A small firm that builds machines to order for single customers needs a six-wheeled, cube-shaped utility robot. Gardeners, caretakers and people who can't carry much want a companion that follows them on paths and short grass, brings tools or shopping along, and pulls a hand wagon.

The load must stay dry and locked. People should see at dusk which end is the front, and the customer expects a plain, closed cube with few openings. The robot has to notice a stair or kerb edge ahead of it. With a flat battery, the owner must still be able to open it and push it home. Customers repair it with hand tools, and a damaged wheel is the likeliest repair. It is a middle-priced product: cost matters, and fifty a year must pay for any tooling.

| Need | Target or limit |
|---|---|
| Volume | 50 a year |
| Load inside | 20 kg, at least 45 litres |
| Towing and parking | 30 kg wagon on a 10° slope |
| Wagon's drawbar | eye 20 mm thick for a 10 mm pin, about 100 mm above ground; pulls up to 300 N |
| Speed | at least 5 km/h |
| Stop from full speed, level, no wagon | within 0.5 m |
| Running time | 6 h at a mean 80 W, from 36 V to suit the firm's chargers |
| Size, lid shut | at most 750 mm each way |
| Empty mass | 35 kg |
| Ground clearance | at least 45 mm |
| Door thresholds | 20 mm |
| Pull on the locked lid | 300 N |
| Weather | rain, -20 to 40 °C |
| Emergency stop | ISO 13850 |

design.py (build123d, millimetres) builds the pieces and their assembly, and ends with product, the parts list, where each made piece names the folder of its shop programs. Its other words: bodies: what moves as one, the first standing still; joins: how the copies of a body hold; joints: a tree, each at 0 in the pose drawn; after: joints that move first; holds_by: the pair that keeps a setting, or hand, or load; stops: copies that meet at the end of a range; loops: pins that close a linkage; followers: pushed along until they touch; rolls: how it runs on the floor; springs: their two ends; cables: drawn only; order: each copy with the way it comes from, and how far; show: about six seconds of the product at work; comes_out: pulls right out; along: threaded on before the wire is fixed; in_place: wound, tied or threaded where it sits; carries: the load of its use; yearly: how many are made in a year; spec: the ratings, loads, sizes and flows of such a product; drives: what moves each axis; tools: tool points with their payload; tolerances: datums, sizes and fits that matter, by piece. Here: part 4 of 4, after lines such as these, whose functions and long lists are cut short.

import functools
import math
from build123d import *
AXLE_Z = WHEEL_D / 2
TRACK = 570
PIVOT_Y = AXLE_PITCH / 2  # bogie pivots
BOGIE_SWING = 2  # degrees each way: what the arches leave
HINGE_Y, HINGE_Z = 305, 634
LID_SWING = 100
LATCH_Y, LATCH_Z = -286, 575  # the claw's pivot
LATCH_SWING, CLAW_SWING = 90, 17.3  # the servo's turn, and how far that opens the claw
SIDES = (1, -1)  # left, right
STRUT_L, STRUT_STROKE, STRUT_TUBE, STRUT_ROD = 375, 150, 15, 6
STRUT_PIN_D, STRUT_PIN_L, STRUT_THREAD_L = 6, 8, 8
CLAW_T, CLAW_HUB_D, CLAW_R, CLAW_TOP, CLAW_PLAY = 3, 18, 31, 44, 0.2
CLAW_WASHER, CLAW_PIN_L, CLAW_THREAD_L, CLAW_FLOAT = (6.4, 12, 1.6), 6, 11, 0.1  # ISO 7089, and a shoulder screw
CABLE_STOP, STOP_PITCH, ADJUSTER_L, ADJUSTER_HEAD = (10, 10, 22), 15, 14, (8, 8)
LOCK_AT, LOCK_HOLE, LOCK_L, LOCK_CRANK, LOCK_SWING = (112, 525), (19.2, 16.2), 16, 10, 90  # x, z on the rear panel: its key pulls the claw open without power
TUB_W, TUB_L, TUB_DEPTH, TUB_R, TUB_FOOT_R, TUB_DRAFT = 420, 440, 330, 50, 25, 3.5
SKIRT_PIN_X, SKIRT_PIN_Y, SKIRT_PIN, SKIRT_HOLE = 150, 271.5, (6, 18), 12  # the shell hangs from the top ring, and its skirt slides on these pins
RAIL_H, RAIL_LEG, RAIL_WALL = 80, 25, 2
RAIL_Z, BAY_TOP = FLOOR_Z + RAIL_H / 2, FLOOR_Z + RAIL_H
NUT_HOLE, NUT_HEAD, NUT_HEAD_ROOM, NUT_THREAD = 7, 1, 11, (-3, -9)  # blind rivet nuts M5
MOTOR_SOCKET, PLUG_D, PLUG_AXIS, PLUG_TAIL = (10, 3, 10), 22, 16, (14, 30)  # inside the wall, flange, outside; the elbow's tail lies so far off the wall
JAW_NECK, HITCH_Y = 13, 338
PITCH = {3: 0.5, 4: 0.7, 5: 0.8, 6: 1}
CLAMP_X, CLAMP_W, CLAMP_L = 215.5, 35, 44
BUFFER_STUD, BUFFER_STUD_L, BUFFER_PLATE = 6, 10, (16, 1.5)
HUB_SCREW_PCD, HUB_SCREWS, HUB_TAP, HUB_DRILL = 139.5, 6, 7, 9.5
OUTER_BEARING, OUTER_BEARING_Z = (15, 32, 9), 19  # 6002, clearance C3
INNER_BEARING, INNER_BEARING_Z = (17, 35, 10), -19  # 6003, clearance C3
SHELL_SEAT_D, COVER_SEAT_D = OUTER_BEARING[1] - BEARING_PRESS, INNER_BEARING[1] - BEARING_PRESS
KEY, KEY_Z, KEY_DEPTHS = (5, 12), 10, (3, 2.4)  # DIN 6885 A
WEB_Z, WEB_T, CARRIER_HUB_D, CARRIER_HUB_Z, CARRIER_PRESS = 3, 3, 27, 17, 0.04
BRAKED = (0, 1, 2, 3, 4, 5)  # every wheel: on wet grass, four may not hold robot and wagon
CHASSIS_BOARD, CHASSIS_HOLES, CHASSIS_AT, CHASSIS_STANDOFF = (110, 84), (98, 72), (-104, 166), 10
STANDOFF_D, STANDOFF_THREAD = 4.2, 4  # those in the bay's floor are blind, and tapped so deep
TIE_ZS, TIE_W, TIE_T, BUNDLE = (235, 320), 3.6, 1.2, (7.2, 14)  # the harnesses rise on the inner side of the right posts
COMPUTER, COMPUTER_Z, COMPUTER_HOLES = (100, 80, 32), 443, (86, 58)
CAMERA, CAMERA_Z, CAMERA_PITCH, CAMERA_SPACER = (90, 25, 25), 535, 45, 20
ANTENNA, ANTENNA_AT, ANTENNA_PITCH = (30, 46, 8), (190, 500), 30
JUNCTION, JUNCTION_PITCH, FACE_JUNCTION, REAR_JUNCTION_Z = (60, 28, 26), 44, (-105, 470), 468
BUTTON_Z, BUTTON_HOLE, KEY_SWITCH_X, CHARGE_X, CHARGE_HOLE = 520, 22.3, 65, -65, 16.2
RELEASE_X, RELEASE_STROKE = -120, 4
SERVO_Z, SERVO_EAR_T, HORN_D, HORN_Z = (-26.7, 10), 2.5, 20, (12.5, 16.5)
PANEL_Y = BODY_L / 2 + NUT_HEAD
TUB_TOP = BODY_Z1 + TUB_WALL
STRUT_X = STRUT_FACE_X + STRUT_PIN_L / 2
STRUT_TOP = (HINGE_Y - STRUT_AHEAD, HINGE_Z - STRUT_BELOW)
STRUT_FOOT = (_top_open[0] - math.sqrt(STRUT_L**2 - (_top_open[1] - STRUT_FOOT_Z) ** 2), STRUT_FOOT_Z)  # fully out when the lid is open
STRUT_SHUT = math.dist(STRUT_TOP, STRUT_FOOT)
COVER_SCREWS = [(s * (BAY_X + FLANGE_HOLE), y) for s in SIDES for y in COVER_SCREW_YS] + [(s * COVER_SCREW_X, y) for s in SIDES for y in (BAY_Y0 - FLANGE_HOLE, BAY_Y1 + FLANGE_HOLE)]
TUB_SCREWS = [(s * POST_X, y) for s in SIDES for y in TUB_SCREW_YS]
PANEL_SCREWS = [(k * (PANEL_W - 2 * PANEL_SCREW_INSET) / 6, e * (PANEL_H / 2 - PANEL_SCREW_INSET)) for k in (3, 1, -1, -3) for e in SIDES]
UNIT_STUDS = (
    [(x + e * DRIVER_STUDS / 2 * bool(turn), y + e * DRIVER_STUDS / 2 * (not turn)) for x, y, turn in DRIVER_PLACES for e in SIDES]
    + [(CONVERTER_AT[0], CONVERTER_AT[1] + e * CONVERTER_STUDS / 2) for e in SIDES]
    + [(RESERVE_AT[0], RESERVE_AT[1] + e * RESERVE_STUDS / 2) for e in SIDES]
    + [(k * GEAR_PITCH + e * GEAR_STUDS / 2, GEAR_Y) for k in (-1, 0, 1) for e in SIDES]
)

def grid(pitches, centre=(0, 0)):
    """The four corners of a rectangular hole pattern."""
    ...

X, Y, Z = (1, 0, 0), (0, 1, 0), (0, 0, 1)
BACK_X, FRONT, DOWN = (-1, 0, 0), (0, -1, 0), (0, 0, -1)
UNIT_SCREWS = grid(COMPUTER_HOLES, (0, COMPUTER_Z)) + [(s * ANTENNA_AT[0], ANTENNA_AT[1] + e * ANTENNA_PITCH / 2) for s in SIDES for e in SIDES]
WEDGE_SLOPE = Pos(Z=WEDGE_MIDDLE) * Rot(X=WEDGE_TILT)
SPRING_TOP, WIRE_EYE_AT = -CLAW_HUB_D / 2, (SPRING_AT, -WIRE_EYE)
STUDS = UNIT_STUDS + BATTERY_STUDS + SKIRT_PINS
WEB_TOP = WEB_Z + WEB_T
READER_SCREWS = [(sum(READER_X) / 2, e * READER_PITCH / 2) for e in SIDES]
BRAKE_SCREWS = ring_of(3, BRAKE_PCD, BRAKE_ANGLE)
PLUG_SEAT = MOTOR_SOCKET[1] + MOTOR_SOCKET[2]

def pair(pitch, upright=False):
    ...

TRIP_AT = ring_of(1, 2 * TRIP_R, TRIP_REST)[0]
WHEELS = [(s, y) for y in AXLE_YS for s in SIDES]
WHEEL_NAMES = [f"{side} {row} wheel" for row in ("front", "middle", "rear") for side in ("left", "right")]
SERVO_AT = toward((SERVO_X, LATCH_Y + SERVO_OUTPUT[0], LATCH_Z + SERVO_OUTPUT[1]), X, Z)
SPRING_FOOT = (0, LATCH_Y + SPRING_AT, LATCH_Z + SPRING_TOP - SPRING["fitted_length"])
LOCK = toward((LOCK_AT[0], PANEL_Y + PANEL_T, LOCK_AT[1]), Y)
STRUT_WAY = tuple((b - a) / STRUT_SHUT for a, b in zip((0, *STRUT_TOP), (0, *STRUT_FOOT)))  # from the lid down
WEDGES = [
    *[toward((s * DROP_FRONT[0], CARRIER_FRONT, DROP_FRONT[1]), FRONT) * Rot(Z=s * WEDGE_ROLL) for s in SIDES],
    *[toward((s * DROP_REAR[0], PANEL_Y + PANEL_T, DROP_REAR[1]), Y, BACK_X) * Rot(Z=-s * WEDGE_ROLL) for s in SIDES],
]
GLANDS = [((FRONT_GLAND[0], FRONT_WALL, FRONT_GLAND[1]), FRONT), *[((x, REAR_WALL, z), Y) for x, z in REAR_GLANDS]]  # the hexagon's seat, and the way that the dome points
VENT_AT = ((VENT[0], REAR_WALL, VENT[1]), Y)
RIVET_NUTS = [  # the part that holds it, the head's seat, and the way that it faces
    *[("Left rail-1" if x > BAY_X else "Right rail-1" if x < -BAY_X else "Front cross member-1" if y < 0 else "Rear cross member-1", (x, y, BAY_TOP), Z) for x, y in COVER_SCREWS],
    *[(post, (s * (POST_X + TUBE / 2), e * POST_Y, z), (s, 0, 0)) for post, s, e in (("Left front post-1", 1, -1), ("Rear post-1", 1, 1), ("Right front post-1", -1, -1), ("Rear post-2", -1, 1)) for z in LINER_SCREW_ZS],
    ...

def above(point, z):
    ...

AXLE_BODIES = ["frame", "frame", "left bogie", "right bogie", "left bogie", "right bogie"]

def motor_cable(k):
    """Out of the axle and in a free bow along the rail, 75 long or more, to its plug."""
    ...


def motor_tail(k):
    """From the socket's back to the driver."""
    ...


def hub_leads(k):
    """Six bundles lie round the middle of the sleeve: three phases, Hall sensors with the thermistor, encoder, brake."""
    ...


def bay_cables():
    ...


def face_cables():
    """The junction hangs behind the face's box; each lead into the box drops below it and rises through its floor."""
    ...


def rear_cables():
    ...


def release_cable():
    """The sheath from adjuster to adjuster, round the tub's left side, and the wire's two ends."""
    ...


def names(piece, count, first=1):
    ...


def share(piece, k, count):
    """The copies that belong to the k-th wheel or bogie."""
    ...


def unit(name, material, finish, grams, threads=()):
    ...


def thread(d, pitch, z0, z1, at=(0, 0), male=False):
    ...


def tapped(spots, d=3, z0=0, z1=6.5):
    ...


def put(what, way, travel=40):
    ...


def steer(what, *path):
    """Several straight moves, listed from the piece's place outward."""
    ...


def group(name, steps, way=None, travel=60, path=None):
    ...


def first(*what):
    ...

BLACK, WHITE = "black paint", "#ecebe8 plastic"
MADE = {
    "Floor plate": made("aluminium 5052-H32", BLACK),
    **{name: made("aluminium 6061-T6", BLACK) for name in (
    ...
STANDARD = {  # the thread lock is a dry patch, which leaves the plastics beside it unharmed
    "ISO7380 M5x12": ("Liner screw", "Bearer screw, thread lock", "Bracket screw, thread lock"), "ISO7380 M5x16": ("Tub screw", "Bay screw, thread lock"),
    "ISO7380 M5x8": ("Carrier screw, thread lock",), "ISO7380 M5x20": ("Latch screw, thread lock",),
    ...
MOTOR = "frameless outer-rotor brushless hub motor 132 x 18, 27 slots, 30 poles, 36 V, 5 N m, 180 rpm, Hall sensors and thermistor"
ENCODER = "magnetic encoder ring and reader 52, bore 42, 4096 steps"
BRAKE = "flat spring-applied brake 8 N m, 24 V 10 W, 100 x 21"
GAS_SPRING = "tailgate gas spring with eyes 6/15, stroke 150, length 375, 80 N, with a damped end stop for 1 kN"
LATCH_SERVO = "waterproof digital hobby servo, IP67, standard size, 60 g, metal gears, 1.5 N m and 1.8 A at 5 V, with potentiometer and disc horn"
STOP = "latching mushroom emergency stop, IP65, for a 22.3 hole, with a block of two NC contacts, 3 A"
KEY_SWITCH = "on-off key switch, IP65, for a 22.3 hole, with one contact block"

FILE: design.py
RELEASE = "momentary push button, IP65, for a 22.3 hole, with a block of two NO contacts, 3 A"
LID_LOCK = "weatherproof cam lock 19 x 16 with a cable lever, keyed different"
BUFFER = "conical bump stop 25 x 17, 90 Shore A, stud M6"
BOUGHT = {
    "Rivet nut": unit("short steel rivet nut M5 with flat head, 9 long as set", "zinc steel", "zinc steel", 2, [thread(5, 0.8, *NUT_THREAD)]),
    "Board standoff": unit("closed-end self-clinching standoff M3 x 10 for a 4.2 hole, tapped 4 deep", "zinc steel", "zinc steel", 0.9, tapped([(0, 0)], 3, CHASSIS_STANDOFF, CHASSIS_STANDOFF - STANDOFF_THREAD)),
    "Gland nut": unit("gland locknut M12 x 1.5, nylon", "pa6", "light grey plastic", 1, [thread(12, 1.5, 0, 4)]),
    "Membrane vent": unit("membrane vent M12 x 1.5, IP67", "pa6", "light grey plastic", 3, [thread(12, 1.5, 0, -8, male=True)]),
    "Bogie buffer": unit(BUFFER, "rubber", "black rubber", 8),
    "Bogie buffer stud": unit(BUFFER, "zinc steel", "zinc steel", 4.5, [thread(BUFFER_STUD, PITCH[BUFFER_STUD], 0, -BUFFER_STUD_L, male=True)]),
    "Hitch pin": unit("zinc-plated clevis pin 10 x 40 with cross hole", "zinc steel", "zinc steel", 32),
    "Hitch clip": {**unit("stainless R-clip, wire 2.5, for a 10 mm pin", "stainless spring steel 301", "stainless steel", 3.2), "flexible": True},
    "Pivot bush": unit("flanged plain bush 20 x 23 x 16.5, flange 30, plastic", "filled pa6 with solid lubricant", "dark grey plastic", 3),
    "Hinge bush": unit("flanged plain bush 6 x 8 x 10, flange 12, plastic", "filled pa6 with solid lubricant", "dark grey plastic", 0.4),
    "Claw bush": unit("flanged plain bush 8 x 10 x 5.5, flange 15, plastic", "filled pa6 with solid lubricant", "dark grey plastic", 0.4),
    "Thrust washer": unit("shim ring DIN 988 20 x 28 x 1, stainless", "stainless steel 304", "stainless steel", 2.4),
    "Key": unit("shaft key 5 x 5 x 12 with round ends, DIN 6885", "steel C45", "bright steel", 2.1),
    "Shaft seal": unit("rotary shaft seal 17 x 30 x 7, type A, nbr, stainless spring", "rubber", "black rubber", 7.4),
    "Grommet": unit("snap-in nylon cable grommet for a 20 mm hole, bore 17", "pa6", "black plastic", 1),
    "Skirt bush": unit("EPDM flanged isolating bush for a 12 mm hole, bore 6, 8 long", "rubber", "black rubber", 1.2),
    "Skirt pin": unit("round threaded spacer M4 x 18, 6 across, stainless, with thread lock", "stainless steel 304", "stainless steel", 2.5, [thread(4, 0.7, 0, SKIRT_PIN[1])]),
    "Hub vent": unit("self-adhesive vent membrane on a polyester backing, 14 mm, IP67", "PET", "white plastic", 0.1),
    "Lead grommet": unit("silicone cable sleeve 8 x 6.8 x 9", "silicone", "grey rubber", 0.1),
    "Sensor grommet": unit("EPDM cable sleeve 5 x 3 x 10", "rubber", "black rubber", 0.1),
    "Cable tie": {**unit("black nylon cable tie, 3.6 wide, cut to length", "pa66", "black plastic", 0.6), "flexible": True},
    "Face tape": unit("double-sided acrylic foam bonding tape 12 x 2.3, 478 long", "foam", "grey rubber", 9),
    "Cable grommet": unit("silicone cable sleeve 9 x 7 x 12", "silicone", "grey rubber", 0.3),
    "Camera spacer": unit("aluminium spacer M3 x 20, plain", "aluminium", "aluminium", 1.1),
    "Cable stop spacer": unit("aluminium spacer M3 x 10, plain", "aluminium", "aluminium", 0.5),
    "Bay spacer": unit("aluminium spacer M5 x 3, plain", "aluminium", "aluminium", 0.5),
    "Cable adjuster": unit("Bowden cable adjuster M5 x 14, for a 5 mm sheath", "brass, nickel plated", "nickel", 4, [thread(5, 0.8, 0, -ADJUSTER_L, male=True)]),
    "Strip screw, thread lock": unit("stainless shear-head security screw M5 x 12", "stainless steel 304", "stainless steel", 3, [thread(5, 0.8, 0, -12, male=True)]),
    "Panel screw, thread lock": unit("stainless pin-hex security screw M5 x 12, button head", "stainless steel 304", "stainless steel", 2.8, [thread(5, 0.8, 0, -12, male=True)]),
    "Claw screw, thread lock": unit("shoulder screw 8 x 6, M6, stainless", "stainless steel 304", "stainless steel", 10, [thread(6, 1, 0, -CLAW_THREAD_L, male=True)]),
    "Strut screw, thread lock": unit("shoulder screw 6 x 8, M5, stainless", "stainless steel 304", "stainless steel", 6, [thread(5, 0.8, 0, -STRUT_THREAD_L, male=True)]),
    "Motor stator": unit(MOTOR, "electrical steel", "blackened steel", 452),
    "Motor winding": unit(MOTOR, "copper", "copper", 264),
    "Motor rotor": unit(MOTOR, "steel with NdFeB magnets", "nickel", 321),
    "Motor socket": unit("keyed panel socket M16 with O-ring, IP67, 3 x 10 A and 12 signal contacts", "brass, nickel plated", "nickel", 16, [thread(16, 1, 0, -RAIL_WALL - MOTOR_SOCKET[0], male=True), thread(16, 1, MOTOR_SOCKET[1], PLUG_SEAT, male=True)]),
    "Motor socket nut": unit("panel nut M16 x 1, 3 thick", "brass, nickel plated", "nickel", 2.6, [thread(16, 1, 0, 3)]),
    "Motor plug": unit("keyed elbow plug M16 with coupling nut and cable clamp, IP67, 3 x 10 A and 12 signal contacts", "pa6", "black plastic", 14, [thread(16, 1, MOTOR_SOCKET[1] + 2, PLUG_SEAT)]),
    "Encoder reader": unit(ENCODER, "pbt", "blue plastic", 6, tapped(READER_SCREWS, 3, WEB_Z, WEB_Z - 7)),
    "Encoder ring": unit(ENCODER, "bonded ferrite", "black plastic", 19),
    "Brake body": unit(BRAKE, "steel", "zinc steel", 720, tapped(BRAKE_SCREWS, 4, WEB_TOP, WEB_TOP + 8)),
    "Brake disc": unit(BRAKE, "aluminium with friction lining", "brown plastic", 55),
    "Gas spring tube": unit(GAS_SPRING, "mild steel S235", BLACK, 90),
    "Gas spring rod": unit(GAS_SPRING, "steel C35", "chrome", 47),
    "Latch servo case": unit(LATCH_SERVO, "pa6, glass-filled", "black plastic", 59),
    "Latch servo output": unit(LATCH_SERVO, "aluminium", "aluminium", 5, tapped([TRIP_AT], 3, *HORN_Z[::-1])),
    "Lid sensor": unit("Hall switch, potted, 5 V", "pbt", "black plastic", 3),
    "Lid lock barrel": unit(LID_LOCK, "zinc die-cast", "chrome", 18, [thread(19, 1, 0, -LOCK_L, male=True)]),
    "Lid lock plug": unit(LID_LOCK, "zinc die-cast, with a zinc steel lever", "zinc steel", 18),
    "Lid lock nut": unit(LID_LOCK, "zinc steel", "zinc steel", 3.2, [thread(19, 1, 0, 3)]),
    "Battery": unit("lithium-ion battery pack 10S7P 36 V 14 Ah 504 Wh, 60 A, with BMS protection, thermistor and a charge port with 7.5 A fuse and blocking diode", "cased cells", "#2f6fb5 plastic", 3400),
    "Motor driver": unit("two-channel FOC motor driver 36 V, 2 x 12 A, CAN, encoder inputs, brake terminals", "aluminium", "dark grey paint", 170),
    "Converter": unit("DC/DC converter 36 V to 24 V, 120 W, fused, with enable input", "aluminium", "aluminium", 170),
    "Brake reserve": unit("DC buffer module 24 V 0.8 Ah, 3 A, lithium-ion with charger, BMS protection, thermistor and fuse", "cased cells", "dark grey plastic", 180),
    "Fuse holder": unit("fuse holder with a 60 A MIDI fuse and a 7.5 A blade fuse, 58 V", "pbt", "black plastic", 45),
    "Contactor": unit("DC contactor 80 A, 24 V 3 W coil, with precharge stage", "pbt", "black plastic", 130),
    "Bus bar": unit("two-pole bus bar block 80 A, six sockets, three of them with 20 A 58 V blade fuses", "pbt", "red plastic", 50),
    "Computer": unit("single-board computer in finned case, 24 V 15 W, with CAN, radio and inertial unit", "aluminium", "dark grey paint", 220, tapped(grid(COMPUTER_HOLES))),
    "Depth camera": unit("stereo depth camera 90 x 25 x 25, USB, 2 W", "aluminium", "aluminium", 72, tapped(pair(CAMERA_PITCH))),
    "Ranging antenna": unit("UWB ranging module with antenna, USB", "pbt", "white plastic", 10, tapped(pair(ANTENNA_PITCH, True))),
    "Harness junction": unit("potted distribution block, keyed sealed sockets, IP67, 5 A", "pa6", "orange plastic", 28, tapped(pair(JUNCTION_PITCH))),
    "Drop sensor": unit("time-of-flight range sensor, 2 m, 100 Hz, 5 V, IP65", "pbt", "black plastic", 5),
    "Ultrasonic sensor": unit("snap-in ultrasonic range sensor 20 mm, 5 V, IP67", "abs", "black plastic", 9),
    "Emergency stop body": unit(STOP, "pa6", "yellow plastic", 10, [thread(22, 1.5, -0.5, -13, male=True)]),
    "Emergency stop head": unit(STOP, "pa6", "red plastic", 14),
    "Emergency stop contacts": unit(STOP, "pa6", "grey plastic", 28),
    "Brake release body": unit(RELEASE, "pa6", "black plastic", 10, [thread(22, 1.5, -0.5, -13, male=True)]),
    "Brake release head": unit(RELEASE, "pa6", "blue plastic", 4),
    "Brake release contacts": unit(RELEASE, "pa6", "grey plastic", 28),
    "Key switch contacts": unit(KEY_SWITCH, "pa6", "grey plastic", 18),
    "Key switch": unit(KEY_SWITCH, "zinc alloy", "nickel", 45, [thread(22, 1.5, -0.5, -13, male=True)]),
    "Switch ring nut": unit("fixing ring M22 x 1.5", "pa6", "grey plastic", 4, [thread(22, 1.5, 0, 6)]),
    "Charge socket": unit("three-pin charging inlet, screw-locking, for a 16 mm hole, 7 A", "zinc alloy, nickel plated", "nickel", 12, [thread(16, 1, 0, 11.5, male=True)]),
    "Charge socket cap": unit("screw-on sealing cap M16 x 1", "pa6", "black plastic", 1.5, [thread(16, 1, 5, 11.5)]),
    "Charge socket nut": unit("panel nut M16 x 1", "brass, nickel plated", "nickel", 1.4, [thread(16, 1, 0, 2)]),
}


def brake_parts(k):
    n = BRAKED.index(k)
    return f"Brake body-{n + 1}", f"Brake disc-{n + 1}", share("Brake screw, thread lock", n, 3)


def wheel_parts(k):
    """What stands still with the axle, and what turns with the tyre."""
    n = k + 1
    fixed = [f"{p}-{n}" for p in ("Axle", "Key", "Lead grommet", "Cable grommet", "Stator carrier", "Motor stator", "Motor winding", "Encoder reader", "Cover bearing inner ring", "Shell bearing inner ring", "Axle cap")]
    turning = [f"{p}-{n}" for p in ("Hub shell", "Hub cover", "Motor rotor", "Encoder ring", "Cover bearing outer ring", "Shell bearing outer ring", "Shaft seal", "Hub O-ring", "Hub vent", "Hubcap", "Tyre")]
    if k in BRAKED:
        body, disc, screws = brake_parts(k)
        fixed, turning = [*fixed, body, *screws], [*turning, disc]
    return fixed + share("Reader screw, thread lock", k, 2) + share("Clamp screw, thread lock", k, 4), turning + share("Hub screw, thread lock", k, HUB_SCREWS)


def wheel_joins(k):
    pairs = (
        ("Stator carrier", "Axle", "press"), ("Key", "Axle", "press"), ("Cover bearing outer ring", "Hub cover", "press"), ("Shell bearing outer ring", "Hub shell", "press"),
        ("Motor stator", "Stator carrier", "glue"), ("Motor rotor", "Hub shell", "glue"), ("Encoder ring", "Hub cover", "glue"), ("Shaft seal", "Hub cover", "press"),
        ("Lead grommet", "Axle", "glue"), ("Cable grommet", "Axle", "glue"), ("Tyre", "Hub shell", "press"), ("Hub vent", "Hub shell", "glue"),
        ("Hubcap", "Hub shell", "glue"),  # with three dabs, which leave the vent its air
    )
    return [[f"{a}-{k + 1}", f"{b}-{k + 1}", how] for a, b, how in pairs]


def wheel_steps(k):
    """The rotor slides on along the rod in the axle's tip, with the brake held open so that its disc finds the flats."""
    out, inward, n = (WHEELS[k][0], 0, 0), (-WHEELS[k][0], 0, 0), k + 1
    carrier = [first(f"Stator carrier-{n}"), put([f"Motor stator-{n}", f"Motor winding-{n}"], inward), put(f"Encoder reader-{n}", inward), put(share("Reader screw, thread lock", k, 2), out)]
    if k in BRAKED:
        *brake, screws = brake_parts(k)
        carrier += [put(brake, out), put(screws, inward)]
    shell_bearing, cover_bearing = ([f"{place} bearing {ring} ring-{n}" for ring in ("inner", "outer")] for place in ("Shell", "Cover"))
    steps = [
        first(f"Axle-{n}"), put([f"Key-{n}", f"Lead grommet-{n}"], Z), put(f"Cable grommet-{n}", inward), *group(f"stator {n}", carrier, out),
        *group(f"rotor {n}", [first(f"Hub shell-{n}"), put(shell_bearing, inward, 70), put(f"Motor rotor-{n}", inward), put(f"Tyre-{n}", out, 80)], out, 80),
        *group(f"cover {n}", [first(f"Hub cover-{n}"), put(f"Shaft seal-{n}", out), put(cover_bearing, out), put(f"Encoder ring-{n}", out), put(f"Hub O-ring-{n}", out)], inward, 90),
        put(share("Hub screw, thread lock", k, HUB_SCREWS), inward), put(f"Hub vent-{n}", out), put(f"Hubcap-{n}", out),
    ]
    return [*group(f"wheel {n}", steps, out, 130), put(f"Axle cap-{n}", Z, 130), put(share("Clamp screw, thread lock", k, 4), Z, 130), steer(f"Motor plug-{n}", (25 * out[0], 0, 0), (0, 0, 100))]


def bogie_steps(k):
    out, n = (SIDES[k], 0, 0), k + 1
    arm = [first(f"Bogie arm-{n}"), put(f"Pivot bush-{2 * k + 1}", X), put(f"Pivot bush-{2 * k + 2}", BACK_X)]
    return [
        put(f"Thrust washer-{n}", out, 60), *group(f"bogie {n}", arm, out), put(f"Pivot pin-{n}", out, 140), put(f"Pivot screw, thread lock-{n}", Z),
        put(f"Well liner-{n}", out), put(share("Liner washer", k, 4), out), put(share("Liner screw", k, 4), out),
    ]

def rivet_nut_steps(in_shell):
    chosen = [(f"Rivet nut-{k + 1}", (way, seat[2])) for k, (host, seat, way) in enumerate(RIVET_NUTS) if (host == "Body shell-1") == in_shell]
    return [put([name for name, r in chosen if r == row], row[0], 20) for row in dict.fromkeys(r for _, r in chosen)]


def gland_steps():
    seats = [(f"Cable gland-{k + 1}", f"Gland nut-{k + 1}", way) for k, (_, way) in enumerate(GLANDS)] + [("Membrane vent-1", f"Gland nut-{len(GLANDS) + 1}", VENT_AT[1])]
    seats += [(f"Motor socket-{k + 1}", f"Motor socket nut-{k + 1}", (s, 0, 0)) for k, (s, _) in enumerate(WHEELS)]
    return [put("Vent O-ring-1", VENT_AT[1], 12)] + [step for name, nut, way in seats for step in (put(name, way, 14), put(nut, [-v for v in way], 14))]


POSTS = ["Left front post-1", "Right front post-1", "Rear post-1", "Rear post-2"]
RAILS, CROSS_MEMBERS = ["Left rail-1", "Right rail-1"], ["Front cross member-1", "Rear cross member-1"]
WELDS = [  # TIG; the seams round the bay are continuous, to seal it
    *[(piece, "Floor plate-1") for piece in RAILS + CROSS_MEMBERS + POSTS + ["Front beam-1"]],
    *[(piece, rail) for piece in CROSS_MEMBERS + ["Front beam-1", "Pivot tube-1"] for rail in RAILS],
    *[(seat, "Front beam-1") for seat in names("Axle seat", 2)],
    *zip(("Ring front-1", "Ring front-1", "Ring rear-1", "Ring rear-1"), POSTS),
    *[(side, end) for side in names("Ring side", 2) for end in ("Ring front-1", "Ring rear-1")],
    *zip(names("Cradle side", 2) * 2, POSTS),
    *[(f"Floor rib-{n}", piece) for n in (1, 2) for piece in ("Floor plate-1", "Front beam-1", f"Rear post-{n}")],
    *[(f"Post packer-{n}", piece) for n in (1, 2) for piece in ("Front beam-1", POSTS[n - 1])],
    *[(f"Post gusset-{n}", piece) for n in (1, 2) for piece in (RAILS[n - 1], f"Rear post-{n}")],
    *[(pad, "Rear cross member-1") for pad in names("Hitch pad", 2)],
    ("Strut anchor-1", "Ring side-2"),
]
BONDS = [  # methacrylate in the lid, at the latch, the wedges and the spacers, clear adhesive at the eyes, sealant at the sleeves, the strips' own adhesive elsewhere
    *[(piece, skin) for piece in ("Hinge arm-1", "Hinge arm-2", "Lid spine-1", "Lid core-1", "Striker block-1") for skin in ("Lid liner-1", "Lid skin-1")],
    ("Lid skin-1", "Lid liner-1"), ("Lid gasket-1", "Lid liner-1"), ("Slot insert-1", "Striker block-1"), ("Lid magnet-1", "Striker-1"), ("Lid sensor-1", "Latch bracket-1"),
    *zip(names("Drop sensor", 4), names("Sensor wedge", 4)), *zip(names("Sensor grommet", 2), names("Sensor wedge", 2, 3)),
    *[(spacer, "Bay cover-1") for spacer in names("Bay spacer", len(COVER_SCREWS))],
    *[(tape, piece) for tape in names("Face tape", 2) for piece in ("Face carrier-1", "Face window-1")],
    *[(lens, "Face window-1") for lens in names("Eye lens", 2)], *[(seal, "Face carrier-1") for seal in names("Face seal", 2)],
    ("Battery pad-1", "Battery strap-1"), ("Bay gasket-1", "Bay cover-1"), ("Panel gasket-1", "Rear panel-1"),
]
BAY_UNITS = [*names("Motor driver", 3), "Converter-1", "Brake reserve-1", "Fuse holder-1", "Contactor-1", "Bus bar-1", "Battery tray-1"]
BEDDED = [*[(piece, "Floor plate-1") for piece in BAY_UNITS], *[(screw, "Pivot tube-1") for screw in names("Pivot screw, thread lock", 2)]]
PRESS_FITS = [
    *[(piece, "Floor plate-1") for piece in names("Stud", len(STUDS)) + names("Board standoff", 4)],
    *[(piece, "Face carrier-1") for piece in names("Eye standoff", 8) + names("Carrier nut", 4)], ("Claw bush-1", "Latch claw-1"),
    *[(bush, f"Bogie arm-{k + 1}") for k in (0, 1) for bush in share("Pivot bush", k, 2)],
    *[(f"Hinge bush-{n}", f"Hinge arm-{n}") for n in (1, 2)], *[(f"Hinge pin-{n}", "Hinge strip-1") for n in (1, 2)],
    *[(bush, "Body shell-1") for bush in names("Skirt bush", 4)],
]
SNAPS = [
    *[(piece, "Face carrier-1") for piece in names("Grommet", 2)], *[(piece, "Rear panel-1") for piece in names("Ultrasonic sensor", 2)],
    ("Hitch clip-1", "Hitch pin-1"),
]

FRAME_STEPS = [
    first("Floor plate-1"), put(RAILS, Z, 100), put(CROSS_MEMBERS, Z, 100), put("Front beam-1", Z, 100), put("Pivot tube-1", X, 450), put(names("Axle seat", 2), Z),
    put(POSTS, Z), put("Cradle side-1", X), put("Cradle side-2", BACK_X),
    put(names("Post gusset", 2) + names("Hitch pad", 2), Y), put(names("Post packer", 2), Z), put("Floor rib-1", X), put("Floor rib-2", BACK_X),
    put(["Ring front-1", "Ring rear-1"], Z), put(names("Ring side", 2), Z), put("Strut anchor-1", DOWN),
    *rivet_nut_steps(False), put(names("Stud", len(STUDS)) + names("Board standoff", 4), DOWN, 20), put(names("Skirt pin", 4), Z),
    *[put([f"Bogie buffer-{n}", f"Bogie buffer stud-{n}"], Z) for n in range(1, 5)], put(names("Buffer nut", 4), DOWN),
    put(names("Hitch jaw", 2), Y), put(names("Hitch screw, thread lock", 4), Y),
]
BAY_STEPS = [
    put([*BAY_UNITS, "Chassis board-1"], Z, 100),
    put(names("Stud nut", len(UNIT_STUDS)) + names("Chassis board screw, thread lock", 4), Z, 100), put("Battery-1", Z, 100),
    *group("strap", [first("Battery strap-1"), put("Battery pad-1", DOWN, 90)], Z, 100), put(names("Stud nut", 4, len(UNIT_STUDS) + 1), Z, 100),
]
HINGE_STEPS = [
    first("Hinge strip-1"),
    *[step for n, s in zip((1, 2), SIDES) for step in (put(f"Hinge pin-{n}", (s, 0, 0)), *group(f"arm {n}", [first(f"Hinge arm-{n}"), put(f"Hinge bush-{n}", (-s, 0, 0))], (s, 0, 0)))],
]
LID_STEPS = [
    first("Lid liner-1"), put(["Lid spine-1", "Lid core-1", "Striker block-1"], Z), *group("hinge", HINGE_STEPS, Z), put("Lid skin-1", Z), put("Slot insert-1", Z),
    put(["Lid gasket-1", *names("Striker shim", 2)], DOWN), put("Striker-1", DOWN), put(names("Striker screw, thread lock", 2), DOWN), put("Lid magnet-1", Y, 10),
]
STRUT_STEPS = [first("Strut lug-1"), put(["Gas spring tube-1", "Gas spring rod-1"], X), put("Strut screw, thread lock-1", X)]
LATCH_STEPS = [
    first("Latch bracket-1"), put(["Latch servo case-1", "Latch servo output-1"], BACK_X), put(names("Servo screw, thread lock", 4), BACK_X),
    put(["Trip washer-1", "Claw washer-1"], X), put("Trip screw, thread lock-1", X), *group("claw", [first("Latch claw-1"), put("Claw bush-1", BACK_X)], X),
    put("Claw screw, thread lock-1", X), put("Latch spring-1", DOWN), put("Cable stop-1", X), put(names("Cable stop screw, thread lock", 2), BACK_X),
    put("Cable adjuster-1", DOWN), put("Lid sensor-1", Z),
]


def wedge_steps(n, way):
    return [put(names("Sensor wedge", 2, n), way), put(names("Wedge screw", 4, 2 * n - 1), [-v for v in way])] + [
        put(f"Drop sensor-{k + 1}", tuple(Plane(WEDGES[k] * WEDGE_SLOPE).z_dir), 10) for k in (n - 1, n)
    ]


FACE_STEPS = [
    first("Face carrier-1"), put(names("Eye standoff", 8), Y), put(names("Carrier nut", 4), FRONT), put(names("Grommet", 2), DOWN, 10),
    put("Harness junction-1", Y), put(names("Unit screw, thread lock", 2, len(UNIT_SCREWS) + 1), FRONT), *wedge_steps(1, FRONT),
    put(names("Eye board", 2) + names("Ranging antenna", 2) + names("Camera spacer", 2) + ["Computer-1"], FRONT, 60), put("Depth camera-1", FRONT),
    put(names("Eye board screw, thread lock", 8), FRONT), put(names("Unit screw, thread lock", len(UNIT_SCREWS)) + names("Camera screw, thread lock", 2), Y),
    put(names("Face tape", 2) + names("Face seal", 2), FRONT, 60), *group("window", [first("Face window-1"), put(names("Eye lens", 2), FRONT)], FRONT, 110),
]
PANEL_STEPS = [  # the switches' contact blocks and the lock's lever come off, so that their bodies pass the holes
    first("Rear panel-1"), put(["Panel gasket-1", "Harness junction-2", "Charge socket-1"], FRONT), put(names("Junction screw, thread lock", 2) + ["Charge socket nut-1"] + names("Ultrasonic sensor", 2), Y),
    put(["Emergency stop body-1", "Emergency stop head-1"], Y, 60), put(["Brake release body-1", "Brake release head-1"], Y, 60), put(["Key switch-1", "Lid lock barrel-1"], Y, 60),
    put([*names("Switch ring nut", 3), "Lid lock nut-1"], FRONT, 60), put(["Emergency stop contacts-1", "Key switch contacts-1", "Brake release contacts-1", "Lid lock plug-1"], FRONT),
    *wedge_steps(3, Y), put(names("Sensor grommet", 2) + names("Cable stop spacer", 2), FRONT),
    put("Cable stop-2", FRONT), put(names("Cable stop screw, thread lock", 2, 3), Y), put("Cable adjuster-2", DOWN),
]

product = {
    "name": "Six-wheel cube utility robot",
    "yearly": 50,  # a pilot series
    "pieces": {
        **{name: {"folder": name.lower().replace(" ", "_"), **entry} for name, entry in MADE.items()},
        **{name: {"bought": standard} for standard, pieces in STANDARD.items() for name in pieces},
        **BOUGHT,
    },
    "bodies": {
        "frame": ["Floor plate-1"],
        **{f"{side} bogie": [f"Bogie arm-{k + 1}", *share("Pivot bush", k, 2), *wheel_parts(k + 2)[0], *wheel_parts(k + 4)[0]] for k, side in enumerate(("left", "right"))},
        **{name: wheel_parts(k)[1] for k, name in enumerate(WHEEL_NAMES)},
        "lid": [
            "Lid skin-1", "Lid liner-1", "Lid core-1", "Lid gasket-1", "Lid spine-1", "Slot insert-1", "Striker block-1", "Striker-1", "Lid magnet-1", "Strut lug-1", "Strut screw, thread lock-1",
            *[copy for piece in ("Hinge arm", "Hinge bush", "Striker shim", "Striker screw, thread lock", "Lug screw, thread lock") for copy in names(piece, 2)],
        ],
        "strut tube": ["Gas spring tube-1"],
        "strut rod": ["Gas spring rod-1"],
        "horn": ["Latch servo output-1", "Trip washer-1", "Trip screw, thread lock-1"],
        "claw": ["Latch claw-1", "Claw bush-1"],
        "lid lock": ["Lid lock plug-1"],
        "brake release": ["Brake release head-1"],
        "stop button": ["Emergency stop head-1"],
        "hitch pin": ["Hitch pin-1", "Hitch clip-1"],
        "charge cap": ["Charge socket cap-1"],
    },
    "joins": [
        *[[a, b, how] for how, pairs in (("weld", WELDS), ("glue", BONDS + BEDDED), ("press", PRESS_FITS), ("snap", SNAPS)) for a, b in pairs],
        *[[tie, post, "tie"] for k, post in enumerate(POSTS[1::2]) for tie in share("Cable tie", k, len(TIE_ZS))],
        *[[f"Rivet nut-{k + 1}", host, "crimp"] for k, (host, _, _) in enumerate(RIVET_NUTS)],
        *[join for k in range(len(WHEELS)) for join in wheel_joins(k)],
    ],
    "joints": [  # a bogie follows uneven ground; a flat floor holds it level
        *[{"name": f"{side} bogie", "type": "hinge", "on": "frame", "moves": f"{side} bogie", "at": [s * CLAMP_X, PIVOT_Y, AXLE_Z], "axis": X, "range": [-BOGIE_SWING, BOGIE_SWING], "holds_by": "load"} for s, side in zip(SIDES, ("left", "right"))],
        *[{"name": name, "type": "hinge", "on": on, "moves": name, "at": [s * TRACK / 2, y, AXLE_Z], "axis": X} for name, on, (s, y) in zip(WHEEL_NAMES, AXLE_BODIES, WHEELS)],
        {"name": "latch", "type": "hinge", "on": "frame", "moves": "horn", "at": tuple(SERVO_AT.position), "axis": X, "range": [0, LATCH_SWING]},
        {"name": "claw", "type": "hinge", "on": "frame", "moves": "claw", "at": [0, LATCH_Y, LATCH_Z], "axis": BACK_X, "range": [0, CLAW_SWING]},
        {"name": "lid lock", "type": "hinge", "on": "frame", "moves": "lid lock", "at": tuple(LOCK.position), "axis": Y, "range": [0, LOCK_SWING], "holds_by": ["Lid lock barrel-1", "Lid lock plug-1"]},
        {"name": "brake release", "type": "slide", "on": "frame", "moves": "brake release", "at": [RELEASE_X, PANEL_Y, BUTTON_Z], "axis": FRONT, "range": [0, RELEASE_STROKE]},
        {"name": "lid", "type": "hinge", "on": "frame", "moves": "lid", "at": [0, HINGE_Y, HINGE_Z], "axis": BACK_X, "range": [0, LID_SWING], "after": {"latch": LATCH_SWING}, "holds_by": "hand"},
        {"name": "strut swing", "type": "hinge", "on": "lid", "moves": "strut tube", "at": [STRUT_X, *STRUT_TOP], "axis": X},
        {"name": "strut stroke", "type": "slide", "on": "strut tube", "moves": "strut rod", "at": [STRUT_X, *STRUT_FOOT], "axis": STRUT_WAY, "range": [STRUT_L - STRUT_STROKE - STRUT_SHUT, STRUT_L - STRUT_SHUT]},
        {"name": "stop button", "type": "slide", "on": "frame", "moves": "stop button", "at": [0, PANEL_Y, BUTTON_Z], "axis": FRONT, "range": [0, 5], "holds_by": ["Emergency stop body-1", "Emergency stop head-1"]},
        {"name": "hitch pin", "type": "hinge", "on": "frame", "moves": "hitch pin", "at": [0, HITCH_Y, RAIL_Z], "axis": Z},
        {"name": "charge cap", "type": "screw", "on": "frame", "moves": "charge cap", "at": [CHARGE_X, PANEL_Y, BUTTON_Z], "axis": Y, "pitch": 1, "range": [0, 7 * 360], "comes_out": True},
    ],
    "loops": [{"between": ["strut rod", "frame"], "at": [STRUT_X, *STRUT_FOOT], "axis": X}],
    "followers": [{"joint": "claw", "between": ["Latch claw-1", "Trip screw, thread lock-1"], "toward": -1}],
    "springs": [{"copy": "Latch spring-1", "from": ["frame", SPRING_FOOT], "to": ["claw", above(SPRING_FOOT, LATCH_Z + SPRING_TOP)]}],
    "stops": [  # shut, the lid lies on its gasket; open, it hangs on the gas spring's end stop
        {"joint": f"{side} bogie", "at": e * BOGIE_SWING, "between": [f"Bogie arm-{k + 1}", f"Bogie buffer-{2 * k + (1 if e > 0 else 2)}"]}
        for k, side in enumerate(("left", "right")) for e in SIDES
    ],
    "drives": [
        *[{"joint": name, "by": [f"Motor stator-{k + 1}", f"Motor rotor-{k + 1}"], "rated": 5, "peak": 12, "speed": 960, "brake": k in BRAKED} for k, name in enumerate(WHEEL_NAMES)],
        {"joint": "latch", "by": ["Latch servo case-1", "Latch servo output-1"], "rated": 0.5, "peak": 1.5, "speed": 300},
    ],
    "tolerances": {  # the seats of the press fits, bored to gauge
        name: {"features": [{"at": [0, 0, z], "d": d, "size": [-0.008, 0.008]}]}
        for name, d, z in (("Hub shell", SHELL_SEAT_D, OUTER_BEARING_Z + 4), ("Hub cover", COVER_SEAT_D, INNER_BEARING_Z + 5), ("Stator carrier", INNER_BEARING[0], KEY_Z))
    },
    "rolls": {"along": FRONT, "wheels": [[name, f"Tyre-{k + 1}"] for k, name in enumerate(WHEEL_NAMES)]},
    "tools": [{"on": "Cargo tub-1", "at": [0, 0, TUB_TOP - TUB_DEPTH], "payload_kg": 20}],
    "carries": [{"on": ["Cargo tub-1"], "newtons": 200}],
    # Rails:
    #   36 V, 60 A: battery > 60 A fuse > contactor > bus bar (6 mm2) > 20 A fuses > three motor drivers (2 x 1.5 mm2), set to 8 A a motor: 48 A, and 3.1 A for the converter.
    #   24 V, 4.1 A while the brakes pull in, then 2.3 A: 7.5 A fuse > converter > chassis board J1 and its 5 A fuse; the key switch enables the converter through J3 and J1.
    #   24 V safe, 2.6 A: J3 > both NC contacts of the stop button > J3 > contactor coil (J7), and through a diode the brake coils (J4, J5, J6).
    #   24 V reserve, 2.5 A for 17 minutes: brake reserve (J8, which also charges it) > J3 > brake release button > J3 > a diode > brake coils > diodes > the button's second contact.
    #     While it is held the robot rolls by hand, with the battery flat, the key off, a fuse blown or the stop button down; it never feeds the contactor.
    #   5 V, 3 x 2 A: chassis board > J2 (eyes; servo; lid and front drop sensors) and J3 (rear sensors). 3.3 V stays on the board.
    #   42 V, 5 A: charge socket > the battery's fused charge port, whose diode keeps the socket's pins dead.
    # Loads and inputs:
    #   Each hub motor, its Hall sensors, thermistor and encoder: one cable through the axle (3 x 1 mm2 for 8 A peak, and signals) to its socket on the rail, and on to its driver.
    #     A motor loses 34 W at 5 N m and 196 W at 12 N m, which it gives up to 70 rpm and until its thermistor cuts it back.
    #   Drivers 1 and 2 run the front and middle wheel of a side, driver 3 the rear pair; CAN from J5, J4 and J6. When the contactor drops, they short all six motors until the robot stands.
    #   Brakes: switched on the chassis board, passed through their driver's plug and two cores of the motor cable; once open, pulses hold them at half voltage.
    #   Face harness, J2 > junction: computer (24 V, CAN), eye boards, latch servo, lid sensor, front drop sensors. Camera and antennas: USB of the computer.
    #   Rear harness, J3 > junction: stop button, key switch, brake release button, ultrasonic and rear drop sensors.
    "cables": [
        *[lead for k in range(len(WHEELS)) for lead in (motor_cable(k), motor_tail(k), *hub_leads(k))], *bay_cables(), *face_cables(), *rear_cables(), *release_cable(),
    ],
    "order": [
        # The frame is welded and coated before its rivet nuts go in, and each cable passes its gland before its contacts click into their plug
        *FRAME_STEPS, *BAY_STEPS, *gland_steps(), *bogie_steps(0), *bogie_steps(1), *[step for k in range(len(WHEELS)) for step in wheel_steps(k)],
        *group("bay lid", [first("Bay cover-1"), put(["Bay gasket-1", *names("Bay spacer", len(COVER_SCREWS))], DOWN)], path=[(0, 0, 100), (0, -600, 0)]),
        put(names("Bay screw, thread lock", len(COVER_SCREWS)), Z),
        {"put": names("Cable tie", 2 * len(TIE_ZS)), "in_place": "tied"},
        put(names("Tub bearer", 2), Z), put(names("Bearer screw, thread lock", 4), Z), *group("strut", STRUT_STEPS, path=[(0, 0, -60), (-60, 0, 0)]), put("Strut screw, thread lock-2", X),
        *group("shell", [first("Body shell-1"), *rivet_nut_steps(True), put(names("Skirt bush", 4), DOWN, 12)], Z, 600), put("Hitch pin-1", Z, 50), put("Hitch clip-1", BACK_X),
        *group("latch", LATCH_STEPS, path=[(0, 0, -22), (0, 120, 0), (0, 0, 150)]), put("Latch screw, thread lock-1", Y),
        *group("face", FACE_STEPS, FRONT, 110), *[steer(share("Carrier screw, thread lock", k, 2), (0, 60, 0), (-100 * s, 0, 0), (0, 0, 250)) for k, s in enumerate(SIDES)],
        put("Cargo tub-1", Z, 360), put(names("Hinge bracket", 2) + names("Tub washer", len(TUB_SCREWS)), Z), put(names("Tub screw", len(TUB_SCREWS)) + names("Bracket screw, thread lock", 4), Z),
        *group("lid", LID_STEPS, Z, 220), put(names("Strip screw, thread lock", 4), Y),
        steer(names("Lug screw, thread lock", 2), (0, 0, -100), (0, 85, 0), (160, 0, 0), (0, 100, 0)),
        *group("rear panel", PANEL_STEPS, Y, 70), put(names("Panel screw, thread lock", len(PANEL_SCREWS)), Y), put("Charge socket cap-1", Y),
    ],
    "show": [
        {"light": True, "seconds": 0.4},
        {"move": {"roll": 700}, "seconds": 2},
        {"move": {"latch": LATCH_SWING}, "seconds": 0.4},
        {"move": {"lid": LID_SWING}, "seconds": 1.4},
        {"move": {"lid": 0}, "seconds": 1.2},
        {"move": {"latch": 0}, "seconds": 0.3},
        {"move": {"roll": 0}, "seconds": 1.4},
    ],
    "spec": {
        "grams": 35000,
        "volts": 36, "watts": 80, "run_hours": 6, "use": "vehicle, outdoor",
        "loads": [{"on": "Hitch pin-1", "newtons": 300, "way": Y}, {"on": "Latch claw-1", "newtons": 300, "way": Z, "at": [0, LATCH_Y, LATCH_Z + CLAW_R]}],  # the wagon, and a tug at the locked lid
    },
}
